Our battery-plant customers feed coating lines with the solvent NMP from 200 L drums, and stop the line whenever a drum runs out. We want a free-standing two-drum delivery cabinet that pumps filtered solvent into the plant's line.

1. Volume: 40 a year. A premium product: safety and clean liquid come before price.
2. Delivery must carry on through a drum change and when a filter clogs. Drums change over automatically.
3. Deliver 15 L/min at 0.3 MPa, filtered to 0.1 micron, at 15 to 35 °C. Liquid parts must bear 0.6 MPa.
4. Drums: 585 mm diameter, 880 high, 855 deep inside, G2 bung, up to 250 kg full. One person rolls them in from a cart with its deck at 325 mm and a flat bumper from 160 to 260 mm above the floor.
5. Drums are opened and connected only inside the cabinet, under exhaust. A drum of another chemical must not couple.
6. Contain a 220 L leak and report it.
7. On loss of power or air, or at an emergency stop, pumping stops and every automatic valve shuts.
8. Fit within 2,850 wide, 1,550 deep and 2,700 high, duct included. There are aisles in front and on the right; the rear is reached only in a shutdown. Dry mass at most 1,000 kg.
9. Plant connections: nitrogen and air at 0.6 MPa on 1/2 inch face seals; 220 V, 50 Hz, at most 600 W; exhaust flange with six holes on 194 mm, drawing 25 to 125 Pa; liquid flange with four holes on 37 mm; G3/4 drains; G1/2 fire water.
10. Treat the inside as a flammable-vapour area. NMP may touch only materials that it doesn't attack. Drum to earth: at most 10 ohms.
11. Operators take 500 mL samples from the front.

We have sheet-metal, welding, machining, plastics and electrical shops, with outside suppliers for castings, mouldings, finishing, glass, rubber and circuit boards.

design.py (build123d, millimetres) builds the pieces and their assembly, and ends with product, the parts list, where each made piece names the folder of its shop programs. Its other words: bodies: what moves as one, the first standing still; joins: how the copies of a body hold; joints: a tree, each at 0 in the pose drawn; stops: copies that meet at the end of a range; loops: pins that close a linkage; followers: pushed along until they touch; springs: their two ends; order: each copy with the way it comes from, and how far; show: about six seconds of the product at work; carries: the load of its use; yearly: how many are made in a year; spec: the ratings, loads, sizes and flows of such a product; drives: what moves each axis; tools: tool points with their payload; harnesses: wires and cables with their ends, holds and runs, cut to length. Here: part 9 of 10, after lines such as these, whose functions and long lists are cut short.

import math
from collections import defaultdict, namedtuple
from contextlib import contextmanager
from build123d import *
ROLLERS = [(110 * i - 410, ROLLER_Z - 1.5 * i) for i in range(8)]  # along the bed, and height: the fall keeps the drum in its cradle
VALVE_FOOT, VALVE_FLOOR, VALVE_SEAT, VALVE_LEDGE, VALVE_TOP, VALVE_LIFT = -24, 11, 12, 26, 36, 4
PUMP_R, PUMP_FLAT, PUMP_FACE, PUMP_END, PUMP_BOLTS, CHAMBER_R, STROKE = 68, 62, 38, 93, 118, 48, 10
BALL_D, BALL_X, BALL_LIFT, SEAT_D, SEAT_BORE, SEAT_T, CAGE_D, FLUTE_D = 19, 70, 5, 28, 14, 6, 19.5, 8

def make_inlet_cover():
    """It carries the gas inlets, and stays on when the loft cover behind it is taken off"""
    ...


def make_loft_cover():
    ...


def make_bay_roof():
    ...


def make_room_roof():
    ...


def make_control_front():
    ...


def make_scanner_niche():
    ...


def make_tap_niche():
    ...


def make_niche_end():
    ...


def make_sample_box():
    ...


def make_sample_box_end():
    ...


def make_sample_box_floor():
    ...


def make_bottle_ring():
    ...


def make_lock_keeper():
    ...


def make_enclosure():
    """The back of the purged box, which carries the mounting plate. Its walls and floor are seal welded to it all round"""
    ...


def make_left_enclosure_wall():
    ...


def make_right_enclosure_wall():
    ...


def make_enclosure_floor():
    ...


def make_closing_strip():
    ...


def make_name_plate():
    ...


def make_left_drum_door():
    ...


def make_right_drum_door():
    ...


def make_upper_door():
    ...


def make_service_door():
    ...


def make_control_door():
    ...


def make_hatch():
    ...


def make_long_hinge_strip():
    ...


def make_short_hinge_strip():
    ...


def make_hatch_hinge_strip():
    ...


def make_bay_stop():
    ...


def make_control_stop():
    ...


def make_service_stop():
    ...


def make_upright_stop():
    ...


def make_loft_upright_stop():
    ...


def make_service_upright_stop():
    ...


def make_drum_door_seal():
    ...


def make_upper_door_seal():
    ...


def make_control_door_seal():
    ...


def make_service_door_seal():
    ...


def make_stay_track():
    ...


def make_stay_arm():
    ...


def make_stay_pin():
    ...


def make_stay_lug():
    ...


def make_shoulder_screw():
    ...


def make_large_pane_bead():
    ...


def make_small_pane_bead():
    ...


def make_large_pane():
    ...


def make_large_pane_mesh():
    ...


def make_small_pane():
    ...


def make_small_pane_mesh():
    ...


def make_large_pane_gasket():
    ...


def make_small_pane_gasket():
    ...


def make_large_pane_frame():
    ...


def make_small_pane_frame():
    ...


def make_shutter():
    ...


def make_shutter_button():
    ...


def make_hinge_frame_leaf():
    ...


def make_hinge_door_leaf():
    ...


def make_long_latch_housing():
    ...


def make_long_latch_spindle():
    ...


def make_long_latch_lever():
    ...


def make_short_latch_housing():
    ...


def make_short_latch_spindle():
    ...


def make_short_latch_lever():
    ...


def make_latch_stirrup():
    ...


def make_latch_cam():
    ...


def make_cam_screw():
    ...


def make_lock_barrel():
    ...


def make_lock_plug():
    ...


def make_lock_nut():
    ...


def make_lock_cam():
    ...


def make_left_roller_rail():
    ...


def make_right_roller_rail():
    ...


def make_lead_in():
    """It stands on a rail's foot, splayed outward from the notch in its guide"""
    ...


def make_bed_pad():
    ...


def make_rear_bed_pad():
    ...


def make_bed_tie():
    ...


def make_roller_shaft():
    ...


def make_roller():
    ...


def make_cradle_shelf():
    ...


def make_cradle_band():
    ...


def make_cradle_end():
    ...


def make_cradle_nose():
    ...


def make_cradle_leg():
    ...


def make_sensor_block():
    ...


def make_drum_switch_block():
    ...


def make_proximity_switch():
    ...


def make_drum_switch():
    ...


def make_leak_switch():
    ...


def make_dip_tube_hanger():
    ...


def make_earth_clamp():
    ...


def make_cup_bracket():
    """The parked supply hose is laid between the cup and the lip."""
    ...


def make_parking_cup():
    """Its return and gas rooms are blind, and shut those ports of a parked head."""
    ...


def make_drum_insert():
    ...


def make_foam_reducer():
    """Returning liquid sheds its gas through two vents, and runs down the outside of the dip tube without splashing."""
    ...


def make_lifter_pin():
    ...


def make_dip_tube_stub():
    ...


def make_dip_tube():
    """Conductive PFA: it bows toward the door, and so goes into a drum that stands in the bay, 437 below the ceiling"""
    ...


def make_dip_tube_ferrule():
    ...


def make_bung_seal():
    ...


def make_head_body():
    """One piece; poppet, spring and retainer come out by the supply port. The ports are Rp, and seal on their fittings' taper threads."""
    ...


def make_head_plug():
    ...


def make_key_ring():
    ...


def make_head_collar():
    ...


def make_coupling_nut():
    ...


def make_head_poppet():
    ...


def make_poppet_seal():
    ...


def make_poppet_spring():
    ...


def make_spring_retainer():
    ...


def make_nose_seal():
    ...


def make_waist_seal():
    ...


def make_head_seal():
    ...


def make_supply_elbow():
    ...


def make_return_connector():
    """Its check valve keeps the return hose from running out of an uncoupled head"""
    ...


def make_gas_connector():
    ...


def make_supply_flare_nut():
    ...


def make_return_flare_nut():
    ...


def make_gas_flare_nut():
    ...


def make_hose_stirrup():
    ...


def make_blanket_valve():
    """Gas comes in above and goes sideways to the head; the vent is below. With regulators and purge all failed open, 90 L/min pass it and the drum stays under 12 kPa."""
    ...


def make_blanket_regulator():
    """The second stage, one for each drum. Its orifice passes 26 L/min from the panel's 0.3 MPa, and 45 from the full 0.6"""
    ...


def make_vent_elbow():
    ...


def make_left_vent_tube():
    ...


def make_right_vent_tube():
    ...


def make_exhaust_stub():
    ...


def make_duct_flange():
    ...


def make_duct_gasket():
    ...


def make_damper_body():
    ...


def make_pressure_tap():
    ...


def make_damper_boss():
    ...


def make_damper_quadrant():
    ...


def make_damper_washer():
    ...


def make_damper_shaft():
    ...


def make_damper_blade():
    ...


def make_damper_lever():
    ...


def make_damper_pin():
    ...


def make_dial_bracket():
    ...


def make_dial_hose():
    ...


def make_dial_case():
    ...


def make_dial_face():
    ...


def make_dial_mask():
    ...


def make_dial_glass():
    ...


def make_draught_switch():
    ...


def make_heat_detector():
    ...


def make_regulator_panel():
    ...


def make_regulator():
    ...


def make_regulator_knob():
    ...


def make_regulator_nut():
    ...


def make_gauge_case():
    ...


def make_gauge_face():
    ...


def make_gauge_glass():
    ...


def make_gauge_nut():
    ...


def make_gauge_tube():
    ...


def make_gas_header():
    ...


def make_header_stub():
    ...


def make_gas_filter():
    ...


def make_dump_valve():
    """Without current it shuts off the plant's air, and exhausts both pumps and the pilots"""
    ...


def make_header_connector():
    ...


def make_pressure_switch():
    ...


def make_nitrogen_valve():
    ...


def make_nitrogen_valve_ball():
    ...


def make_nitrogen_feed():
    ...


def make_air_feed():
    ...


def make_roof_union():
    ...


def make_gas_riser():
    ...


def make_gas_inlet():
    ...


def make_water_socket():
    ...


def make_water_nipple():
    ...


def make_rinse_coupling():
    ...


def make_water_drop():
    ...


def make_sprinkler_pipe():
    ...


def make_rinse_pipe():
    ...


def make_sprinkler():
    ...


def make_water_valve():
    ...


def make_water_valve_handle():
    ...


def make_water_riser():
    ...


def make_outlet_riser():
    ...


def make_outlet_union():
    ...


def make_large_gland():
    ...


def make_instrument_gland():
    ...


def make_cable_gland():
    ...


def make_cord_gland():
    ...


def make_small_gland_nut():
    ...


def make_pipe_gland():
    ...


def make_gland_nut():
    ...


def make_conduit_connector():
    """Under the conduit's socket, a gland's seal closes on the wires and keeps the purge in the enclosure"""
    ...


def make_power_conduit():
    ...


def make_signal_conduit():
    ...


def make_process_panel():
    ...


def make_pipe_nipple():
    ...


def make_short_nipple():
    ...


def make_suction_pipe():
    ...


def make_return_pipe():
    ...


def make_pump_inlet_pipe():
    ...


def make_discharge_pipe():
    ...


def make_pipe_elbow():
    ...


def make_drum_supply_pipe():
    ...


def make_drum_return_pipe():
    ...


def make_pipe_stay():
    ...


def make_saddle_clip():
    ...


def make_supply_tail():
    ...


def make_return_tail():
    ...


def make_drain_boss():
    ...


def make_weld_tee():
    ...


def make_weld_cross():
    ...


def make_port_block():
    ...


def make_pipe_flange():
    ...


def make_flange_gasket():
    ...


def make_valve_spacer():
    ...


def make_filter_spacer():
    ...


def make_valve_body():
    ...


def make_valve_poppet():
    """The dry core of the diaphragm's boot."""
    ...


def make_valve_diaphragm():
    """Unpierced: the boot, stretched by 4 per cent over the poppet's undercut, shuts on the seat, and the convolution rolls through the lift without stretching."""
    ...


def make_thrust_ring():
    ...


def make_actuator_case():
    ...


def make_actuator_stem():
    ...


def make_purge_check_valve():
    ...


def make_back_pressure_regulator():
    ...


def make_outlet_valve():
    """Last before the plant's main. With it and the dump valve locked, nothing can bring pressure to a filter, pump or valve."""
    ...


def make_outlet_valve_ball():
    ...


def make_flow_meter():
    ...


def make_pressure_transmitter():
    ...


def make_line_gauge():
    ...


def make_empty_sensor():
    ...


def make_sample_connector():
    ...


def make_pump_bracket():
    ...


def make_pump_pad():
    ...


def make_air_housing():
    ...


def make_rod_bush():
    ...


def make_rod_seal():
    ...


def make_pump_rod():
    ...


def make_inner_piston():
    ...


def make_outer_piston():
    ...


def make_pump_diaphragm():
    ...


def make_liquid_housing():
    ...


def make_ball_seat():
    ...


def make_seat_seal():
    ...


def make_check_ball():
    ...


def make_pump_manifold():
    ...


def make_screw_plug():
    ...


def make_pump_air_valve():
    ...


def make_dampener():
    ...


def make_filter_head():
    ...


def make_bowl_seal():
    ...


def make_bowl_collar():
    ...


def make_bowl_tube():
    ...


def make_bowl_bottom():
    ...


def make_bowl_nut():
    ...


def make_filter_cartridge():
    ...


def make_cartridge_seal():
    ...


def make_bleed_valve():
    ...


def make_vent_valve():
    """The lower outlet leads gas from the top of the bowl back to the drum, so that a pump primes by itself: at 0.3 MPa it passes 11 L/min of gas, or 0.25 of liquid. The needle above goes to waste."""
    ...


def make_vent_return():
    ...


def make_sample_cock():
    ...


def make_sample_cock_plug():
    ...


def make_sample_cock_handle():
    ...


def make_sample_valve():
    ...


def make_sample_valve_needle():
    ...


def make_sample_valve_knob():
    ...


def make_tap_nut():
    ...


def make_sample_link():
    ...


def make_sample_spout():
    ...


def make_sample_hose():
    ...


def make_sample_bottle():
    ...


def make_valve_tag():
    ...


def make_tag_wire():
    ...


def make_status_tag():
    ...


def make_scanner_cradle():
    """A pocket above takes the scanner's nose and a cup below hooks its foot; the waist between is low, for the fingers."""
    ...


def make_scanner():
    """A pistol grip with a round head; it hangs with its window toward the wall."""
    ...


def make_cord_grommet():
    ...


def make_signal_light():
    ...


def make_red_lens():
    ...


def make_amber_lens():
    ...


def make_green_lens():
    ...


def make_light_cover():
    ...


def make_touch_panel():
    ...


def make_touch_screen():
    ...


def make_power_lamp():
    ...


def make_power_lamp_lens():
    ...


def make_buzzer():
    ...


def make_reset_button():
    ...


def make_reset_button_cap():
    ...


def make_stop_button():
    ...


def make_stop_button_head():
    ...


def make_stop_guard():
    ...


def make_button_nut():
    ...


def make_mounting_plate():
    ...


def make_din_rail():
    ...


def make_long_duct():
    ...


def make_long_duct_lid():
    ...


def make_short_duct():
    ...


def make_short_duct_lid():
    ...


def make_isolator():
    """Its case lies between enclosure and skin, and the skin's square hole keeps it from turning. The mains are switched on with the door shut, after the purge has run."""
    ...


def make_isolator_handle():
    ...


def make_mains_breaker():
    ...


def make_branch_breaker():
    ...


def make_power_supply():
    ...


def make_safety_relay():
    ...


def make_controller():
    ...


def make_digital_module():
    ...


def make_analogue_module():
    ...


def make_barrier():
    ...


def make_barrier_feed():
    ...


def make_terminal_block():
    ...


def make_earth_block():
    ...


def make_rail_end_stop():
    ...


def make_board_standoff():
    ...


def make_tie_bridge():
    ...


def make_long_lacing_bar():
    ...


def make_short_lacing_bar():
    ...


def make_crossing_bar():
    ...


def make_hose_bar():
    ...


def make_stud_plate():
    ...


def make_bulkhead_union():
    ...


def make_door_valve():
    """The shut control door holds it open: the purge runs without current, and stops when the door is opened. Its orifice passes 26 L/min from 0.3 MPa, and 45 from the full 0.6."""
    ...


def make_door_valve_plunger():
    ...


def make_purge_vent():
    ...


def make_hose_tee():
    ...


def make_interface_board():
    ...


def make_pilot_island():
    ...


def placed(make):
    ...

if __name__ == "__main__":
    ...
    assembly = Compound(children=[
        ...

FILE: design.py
        *placed(make_inlet_cover),  # Inlet cover
        *placed(make_loft_cover),  # Loft cover
        *placed(make_bay_roof),  # Bay roof
        *placed(make_room_roof),  # Room roof
        *placed(make_control_front),  # Control front
        *placed(make_scanner_niche),  # Scanner niche
        *placed(make_tap_niche),  # Tap niche
        *placed(make_niche_end),  # Niche end
        *placed(make_sample_box),  # Sample box
        *placed(make_sample_box_end),  # Sample box end
        *placed(make_sample_box_floor),  # Sample box floor
        *placed(make_bottle_ring),  # Bottle ring
        *placed(make_lock_keeper),  # Lock keeper
        *placed(make_enclosure),  # Enclosure
        *placed(make_left_enclosure_wall),  # Left enclosure wall
        *placed(make_right_enclosure_wall),  # Right enclosure wall
        *placed(make_enclosure_floor),  # Enclosure floor
        *placed(make_closing_strip),  # Closing strip
        *placed(make_name_plate),  # Name plate
        *placed(make_left_drum_door),  # Left drum door
        *placed(make_right_drum_door),  # Right drum door
        *placed(make_upper_door),  # Upper door
        *placed(make_service_door),  # Service door
        *placed(make_control_door),  # Control door
        *placed(make_hatch),  # Hatch
        *placed(make_long_hinge_strip),  # Long hinge strip
        *placed(make_short_hinge_strip),  # Short hinge strip
        *placed(make_hatch_hinge_strip),  # Hatch hinge strip
        *placed(make_bay_stop),  # Bay stop
        *placed(make_control_stop),  # Control stop
        *placed(make_service_stop),  # Service stop
        *placed(make_upright_stop),  # Upright stop
        *placed(make_loft_upright_stop),  # Loft upright stop
        *placed(make_service_upright_stop),  # Service upright stop
        *placed(make_drum_door_seal),  # Drum door seal
        *placed(make_upper_door_seal),  # Upper door seal
        *placed(make_control_door_seal),  # Control door seal
        *placed(make_service_door_seal),  # Service door seal
        *placed(make_stay_track),  # Stay track
        *placed(make_stay_arm),  # Stay arm
        *placed(make_stay_pin),  # Stay pin
        *placed(make_stay_lug),  # Stay lug
        *placed(make_shoulder_screw),  # Shoulder screw
        *placed(make_large_pane_bead),  # Large pane bead
        *placed(make_small_pane_bead),  # Small pane bead
        *placed(make_large_pane),  # Large pane

        *placed(make_large_pane_mesh),  # Large pane mesh
        *placed(make_small_pane),  # Small pane
        *placed(make_small_pane_mesh),  # Small pane mesh
        *placed(make_large_pane_gasket),  # Large pane gasket
        *placed(make_small_pane_gasket),  # Small pane gasket
        *placed(make_large_pane_frame),  # Large pane frame
        *placed(make_small_pane_frame),  # Small pane frame
        *placed(make_shutter),  # Shutter
        *placed(make_shutter_button),  # Shutter button
        *placed(make_hinge_frame_leaf),  # Hinge frame leaf
        *placed(make_hinge_door_leaf),  # Hinge door leaf
        *placed(make_long_latch_housing),  # Long latch housing
        *placed(make_long_latch_spindle),  # Long latch spindle
        *placed(make_long_latch_lever),  # Long latch lever
        *placed(make_short_latch_housing),  # Short latch housing
        *placed(make_short_latch_spindle),  # Short latch spindle
        *placed(make_short_latch_lever),  # Short latch lever
        *placed(make_latch_stirrup),  # Latch stirrup
        *placed(make_latch_cam),  # Latch cam
        *placed(make_cam_screw),  # Cam screw
        *placed(make_lock_barrel),  # Lock barrel
        *placed(make_lock_plug),  # Lock plug
        *placed(make_lock_nut),  # Lock nut
        *placed(make_lock_cam),  # Lock cam
        *placed(make_left_roller_rail),  # Left roller rail
        *placed(make_right_roller_rail),  # Right roller rail
        *placed(make_lead_in),  # Lead in
        *placed(make_bed_pad),  # Bed pad
        *placed(make_rear_bed_pad),  # Rear bed pad
        *placed(make_bed_tie),  # Bed tie
        *placed(make_roller_shaft),  # Roller shaft
        *placed(make_roller),  # Roller
        *placed(make_cradle_shelf),  # Cradle shelf
        *placed(make_cradle_band),  # Cradle band
        *placed(make_cradle_end),  # Cradle end
        *placed(make_cradle_nose),  # Cradle nose
        *placed(make_cradle_leg),  # Cradle leg
        *placed(make_sensor_block),  # Sensor block
        *placed(make_drum_switch_block),  # Drum switch block
        *placed(make_proximity_switch),  # Proximity switch
        *placed(make_drum_switch),  # Drum switch
        *placed(make_leak_switch),  # Leak switch
        *placed(make_dip_tube_hanger),  # Dip tube hanger
        *placed(make_earth_clamp),  # Earth clamp
        *placed(make_cup_bracket),  # Cup bracket
        *placed(make_parking_cup),  # Parking cup
        *placed(make_drum_insert),  # Drum insert
        *placed(make_foam_reducer),  # Foam reducer
        *placed(make_lifter_pin),  # Lifter pin
        *placed(make_dip_tube_stub),  # Dip tube stub
        *placed(make_dip_tube),  # Dip tube
        *placed(make_dip_tube_ferrule),  # Dip tube ferrule
        *placed(make_bung_seal),  # Bung seal
        *placed(make_head_body),  # Head body
        *placed(make_head_plug),  # Head plug
        *placed(make_key_ring),  # Key ring
        *placed(make_head_collar),  # Head collar
        *placed(make_coupling_nut),  # Coupling nut
        *placed(make_head_poppet),  # Head poppet
        *placed(make_poppet_seal),  # Poppet seal
        *placed(make_poppet_spring),  # Poppet spring
        *placed(make_spring_retainer),  # Spring retainer
        *placed(make_nose_seal),  # Nose seal
        *placed(make_waist_seal),  # Waist seal
        *placed(make_head_seal),  # Head seal
        *placed(make_supply_elbow),  # Supply elbow
        *placed(make_return_connector),  # Return connector
        *placed(make_gas_connector),  # Gas connector
        *placed(make_supply_flare_nut),  # Supply flare nut
        *placed(make_return_flare_nut),  # Return flare nut
        *placed(make_gas_flare_nut),  # Gas flare nut
        *placed(make_hose_stirrup),  # Hose stirrup
        *placed(make_blanket_valve),  # Blanket valve
        *placed(make_blanket_regulator),  # Blanket regulator
        *placed(make_vent_elbow),  # Vent elbow
        *placed(make_left_vent_tube),  # Left vent tube
        *placed(make_right_vent_tube),  # Right vent tube
        *placed(make_exhaust_stub),  # Exhaust stub
        *placed(make_duct_flange),  # Duct flange
        *placed(make_duct_gasket),  # Duct gasket
        *placed(make_damper_body),  # Damper body
        *placed(make_pressure_tap),  # Pressure tap
        *placed(make_damper_boss),  # Damper boss
        *placed(make_damper_quadrant),  # Damper quadrant
        *placed(make_damper_washer),  # Damper washer
        *placed(make_damper_shaft),  # Damper shaft
        *placed(make_damper_blade),  # Damper blade
        *placed(make_damper_lever),  # Damper lever
        *placed(make_damper_pin),  # Damper pin
        *placed(make_dial_bracket),  # Dial bracket
        *placed(make_dial_hose),  # Dial hose
        *placed(make_dial_case),  # Dial case
        *placed(make_dial_face),  # Dial face
        *placed(make_dial_mask),  # Dial mask
        *placed(make_dial_glass),  # Dial glass
        *placed(make_draught_switch),  # Draught switch
        *placed(make_heat_detector),  # Heat detector
        *placed(make_regulator_panel),  # Regulator panel
        *placed(make_regulator),  # Regulator
        *placed(make_regulator_knob),  # Regulator knob
        *placed(make_regulator_nut),  # Regulator nut
        *placed(make_gauge_case),  # Gauge case
        *placed(make_gauge_face),  # Gauge face
        *placed(make_gauge_glass),  # Gauge glass
        *placed(make_gauge_nut),  # Gauge nut
        *placed(make_gauge_tube),  # Gauge tube
        *placed(make_gas_header),  # Gas header
        *placed(make_header_stub),  # Header stub
        *placed(make_gas_filter),  # Gas filter
        *placed(make_dump_valve),  # Dump valve
        *placed(make_header_connector),  # Header connector
        *placed(make_pressure_switch),  # Pressure switch
        *placed(make_nitrogen_valve),  # Nitrogen valve
        *placed(make_nitrogen_valve_ball),  # Nitrogen valve ball
        *placed(make_nitrogen_feed),  # Nitrogen feed
        *placed(make_air_feed),  # Air feed
        *placed(make_roof_union),  # Roof union
        *placed(make_gas_riser),  # Gas riser
        *placed(make_gas_inlet),  # Gas inlet
        *placed(make_water_socket),  # Water socket
        *placed(make_water_nipple),  # Water nipple
        *placed(make_rinse_coupling),  # Rinse coupling
        *placed(make_water_drop),  # Water drop
        *placed(make_sprinkler_pipe),  # Sprinkler pipe
        *placed(make_rinse_pipe),  # Rinse pipe
        *placed(make_sprinkler),  # Sprinkler
        *placed(make_water_valve),  # Water valve
        *placed(make_water_valve_handle),  # Water valve handle
        *placed(make_water_riser),  # Water riser
        *placed(make_outlet_riser),  # Outlet riser
        *placed(make_outlet_union),  # Outlet union
        *placed(make_large_gland),  # Large gland
        *placed(make_instrument_gland),  # Instrument gland
        *placed(make_cable_gland),  # Cable gland
        *placed(make_cord_gland),  # Cord gland
        *placed(make_small_gland_nut),  # Small gland nut
        *placed(make_pipe_gland),  # Pipe gland
        *placed(make_gland_nut),  # Gland nut
        *placed(make_conduit_connector),  # Conduit connector
        *placed(make_power_conduit),  # Power conduit
        *placed(make_signal_conduit),  # Signal conduit
        *placed(make_process_panel),  # Process panel
        *placed(make_pipe_nipple),  # Pipe nipple
        *placed(make_short_nipple),  # Short nipple
        *placed(make_suction_pipe),  # Suction pipe
        *placed(make_return_pipe),  # Return pipe
        *placed(make_pump_inlet_pipe),  # Pump inlet pipe
        *placed(make_discharge_pipe),  # Discharge pipe
        *placed(make_pipe_elbow),  # Pipe elbow
        *placed(make_drum_supply_pipe),  # Drum supply pipe
        *placed(make_drum_return_pipe),  # Drum return pipe
        *placed(make_pipe_stay),  # Pipe stay
        *placed(make_saddle_clip),  # Saddle clip
        *placed(make_supply_tail),  # Supply tail
        *placed(make_return_tail),  # Return tail
        *placed(make_drain_boss),  # Drain boss
        *placed(make_weld_tee),  # Weld tee
        *placed(make_weld_cross),  # Weld cross
        *placed(make_port_block),  # Port block
        *placed(make_pipe_flange),  # Pipe flange
        *placed(make_flange_gasket),  # Flange gasket
        *placed(make_valve_spacer),  # Valve spacer
        *placed(make_filter_spacer),  # Filter spacer
        *placed(make_valve_body),  # Valve body
        *placed(make_valve_poppet),  # Valve poppet
        *placed(make_valve_diaphragm),  # Valve diaphragm
        *placed(make_thrust_ring),  # Thrust ring
        *placed(make_actuator_case),  # Actuator case
        *placed(make_actuator_stem),  # Actuator stem
        *placed(make_purge_check_valve),  # Purge check valve
        *placed(make_back_pressure_regulator),  # Back pressure regulator
        *placed(make_outlet_valve),  # Outlet valve
        *placed(make_outlet_valve_ball),  # Outlet valve ball
        *placed(make_flow_meter),  # Flow meter
        *placed(make_pressure_transmitter),  # Pressure transmitter
        *placed(make_line_gauge),  # Line gauge
        *placed(make_empty_sensor),  # Empty sensor
        *placed(make_sample_connector),  # Sample connector
        *placed(make_pump_bracket),  # Pump bracket
        *placed(make_pump_pad),  # Pump pad
        *placed(make_air_housing),  # Air housing
        *placed(make_rod_bush),  # Rod bush
        *placed(make_rod_seal),  # Rod seal
        *placed(make_pump_rod),  # Pump rod
        *placed(make_inner_piston),  # Inner piston
        *placed(make_outer_piston),  # Outer piston
        *placed(make_pump_diaphragm),  # Pump diaphragm
        *placed(make_liquid_housing),  # Liquid housing
        *placed(make_ball_seat),  # Ball seat
        *placed(make_seat_seal),  # Seat seal
        *placed(make_check_ball),  # Check ball
        *placed(make_pump_manifold),  # Pump manifold
        *placed(make_screw_plug),  # Screw plug
        *placed(make_pump_air_valve),  # Pump air valve
        *placed(make_dampener),  # Dampener
        *placed(make_filter_head),  # Filter head
        *placed(make_bowl_seal),  # Bowl seal
        *placed(make_bowl_collar),  # Bowl collar
        *placed(make_bowl_tube),  # Bowl tube
        *placed(make_bowl_bottom),  # Bowl bottom
        *placed(make_bowl_nut),  # Bowl nut
        *placed(make_filter_cartridge),  # Filter cartridge
        *placed(make_cartridge_seal),  # Cartridge seal
        *placed(make_bleed_valve),  # Bleed valve
        *placed(make_vent_valve),  # Vent valve
        *placed(make_vent_return),  # Vent return
        *placed(make_sample_cock),  # Sample cock
        *placed(make_sample_cock_plug),  # Sample cock plug
        *placed(make_sample_cock_handle),  # Sample cock handle
        *placed(make_sample_valve),  # Sample valve
        *placed(make_sample_valve_needle),  # Sample valve needle
        *placed(make_sample_valve_knob),  # Sample valve knob
        *placed(make_tap_nut),  # Tap nut
        *placed(make_sample_link),  # Sample link
        *placed(make_sample_spout),  # Sample spout
        *placed(make_sample_hose),  # Sample hose
        *placed(make_sample_bottle),  # Sample bottle
        *placed(make_valve_tag),  # Valve tag
        *placed(make_tag_wire),  # Tag wire
        *placed(make_status_tag),  # Status tag
        *placed(make_scanner_cradle),  # Scanner cradle
        *placed(make_scanner),  # Scanner
        *placed(make_cord_grommet),  # Cord grommet
        *placed(make_signal_light),  # Signal light
        *placed(make_red_lens),  # Red lens
        *placed(make_amber_lens),  # Amber lens
        *placed(make_green_lens),  # Green lens
        *placed(make_light_cover),  # Light cover
        *placed(make_touch_panel),  # Touch panel
        *placed(make_touch_screen),  # Touch screen
        *placed(make_power_lamp),  # Power lamp
        *placed(make_power_lamp_lens),  # Power lamp lens
        *placed(make_buzzer),  # Buzzer
        *placed(make_reset_button),  # Reset button
        *placed(make_reset_button_cap),  # Reset button cap
        *placed(make_stop_button),  # Stop button
        *placed(make_stop_button_head),  # Stop button head
        *placed(make_stop_guard),  # Stop guard
        *placed(make_button_nut),  # Button nut
        *placed(make_mounting_plate),  # Mounting plate
        *placed(make_din_rail),  # Din rail
        *placed(make_long_duct),  # Long duct
        *placed(make_long_duct_lid),  # Long duct lid
        *placed(make_short_duct),  # Short duct
        *placed(make_short_duct_lid),  # Short duct lid
        *placed(make_isolator),  # Isolator
        *placed(make_isolator_handle),  # Isolator handle
        *placed(make_mains_breaker),  # Mains breaker
        *placed(make_branch_breaker),  # Branch breaker
        *placed(make_power_supply),  # Power supply
        *placed(make_safety_relay),  # Safety relay
        *placed(make_controller),  # Controller
        *placed(make_digital_module),  # Digital module
        *placed(make_analogue_module),  # Analogue module
        *placed(make_barrier),  # Barrier
        *placed(make_barrier_feed),  # Barrier feed
        *placed(make_terminal_block),  # Terminal block
        *placed(make_earth_block),  # Earth block
        *placed(make_rail_end_stop),  # Rail end stop
        *placed(make_board_standoff),  # Board standoff
        *placed(make_tie_bridge),  # Tie bridge
        *placed(make_long_lacing_bar),  # Long lacing bar
        *placed(make_short_lacing_bar),  # Short lacing bar
        *placed(make_crossing_bar),  # Crossing bar
        *placed(make_hose_bar),  # Hose bar
        *placed(make_stud_plate),  # Stud plate
        *placed(make_bulkhead_union),  # Bulkhead union
        *placed(make_door_valve),  # Door valve
        *placed(make_door_valve_plunger),  # Door valve plunger
        *placed(make_purge_vent),  # Purge vent
        *placed(make_hose_tee),  # Hose tee
        *placed(make_interface_board),  # Interface board
        *placed(make_pilot_island),  # Pilot island
    ])


def pump_stroke(bay, toward):
    """A pump runs to one end: one chamber delivers while the other fills."""
    pump, first, second = f"pump {bay}", BALL_LIFT * (toward > 0), BALL_LIFT * (toward < 0)
    return {pump: toward * STROKE, f"{pump} outlet ball 1": first, f"{pump} inlet ball 2": first, f"{pump} outlet ball 2": second, f"{pump} inlet ball 1": second}


def delivering(bay, lift=VALVE_LIFT):
    """The valves that are open while that drum and train supply the plant."""
    return dict.fromkeys((f"drum {bay} supply", f"drum {bay} return", f"train {bay} inlet", f"train {bay} outlet", "delivery"), lift)


def doors_at(value, part=""):
    return {f"{door} {part}".strip(): value for door in ("left drum door", "right drum door", "left upper door", "control door", "service door")}


def rollers_at(angle):
    return {f"roller {bay}{n + 1}": angle for bay in "ab" for n in range(len(ROLLERS))}


def heads_at(value, part=""):
    return {f"head {bay} {part}".strip(): value for bay in "ab"}


WETTED = ("Dip tube", "Dip tube stub", "Dip tube ferrule", "Drum insert", "Foam reducer", "Lifter pin", "Bung seal",
          "Head body", "Head plug", "Head poppet", "Poppet seal", "Poppet spring", "Spring retainer", "Nose seal", "Waist seal", "Head seal", "Supply elbow", "Return connector",
          "Gas connector", "Gas flare nut", "Blanket valve", "Blanket regulator", "Short nipple", "Drain boss", "Waste manifold",
          "Supply flare nut", "Return flare nut", "Supply tail", "Return tail", "Drum supply pipe", "Drum return pipe", "Pipe elbow",
          "Suction pipe", "Pump inlet pipe", "Discharge pipe", "Return pipe", "Pipe nipple", "Weld tee", "Weld cross", "Port block", "Pipe flange", "Flange gasket",
          "Valve body", "Valve diaphragm", "Purge check valve", "Back pressure regulator", "Flow meter", "Pressure transmitter", "Line gauge", "Outlet union", "Outlet riser",
          "Pump manifold", "Liquid housing", "Pump diaphragm", "Outer piston", "Ball seat", "Seat seal", "Check ball", "Screw plug", "Dampener",
          "Filter head", "Filter cartridge", "Cartridge seal", "Bowl seal", "Bowl collar", "Bowl tube", "Bowl bottom", "Bleed valve", "Vent valve", "Vent return", "Outlet valve", "Outlet valve ball",
          "Sample connector", "Sample hose", "Sample cock", "Sample cock plug", "Sample link", "Sample valve", "Sample valve needle", "Sample spout")
RATED_BAR = 6.9
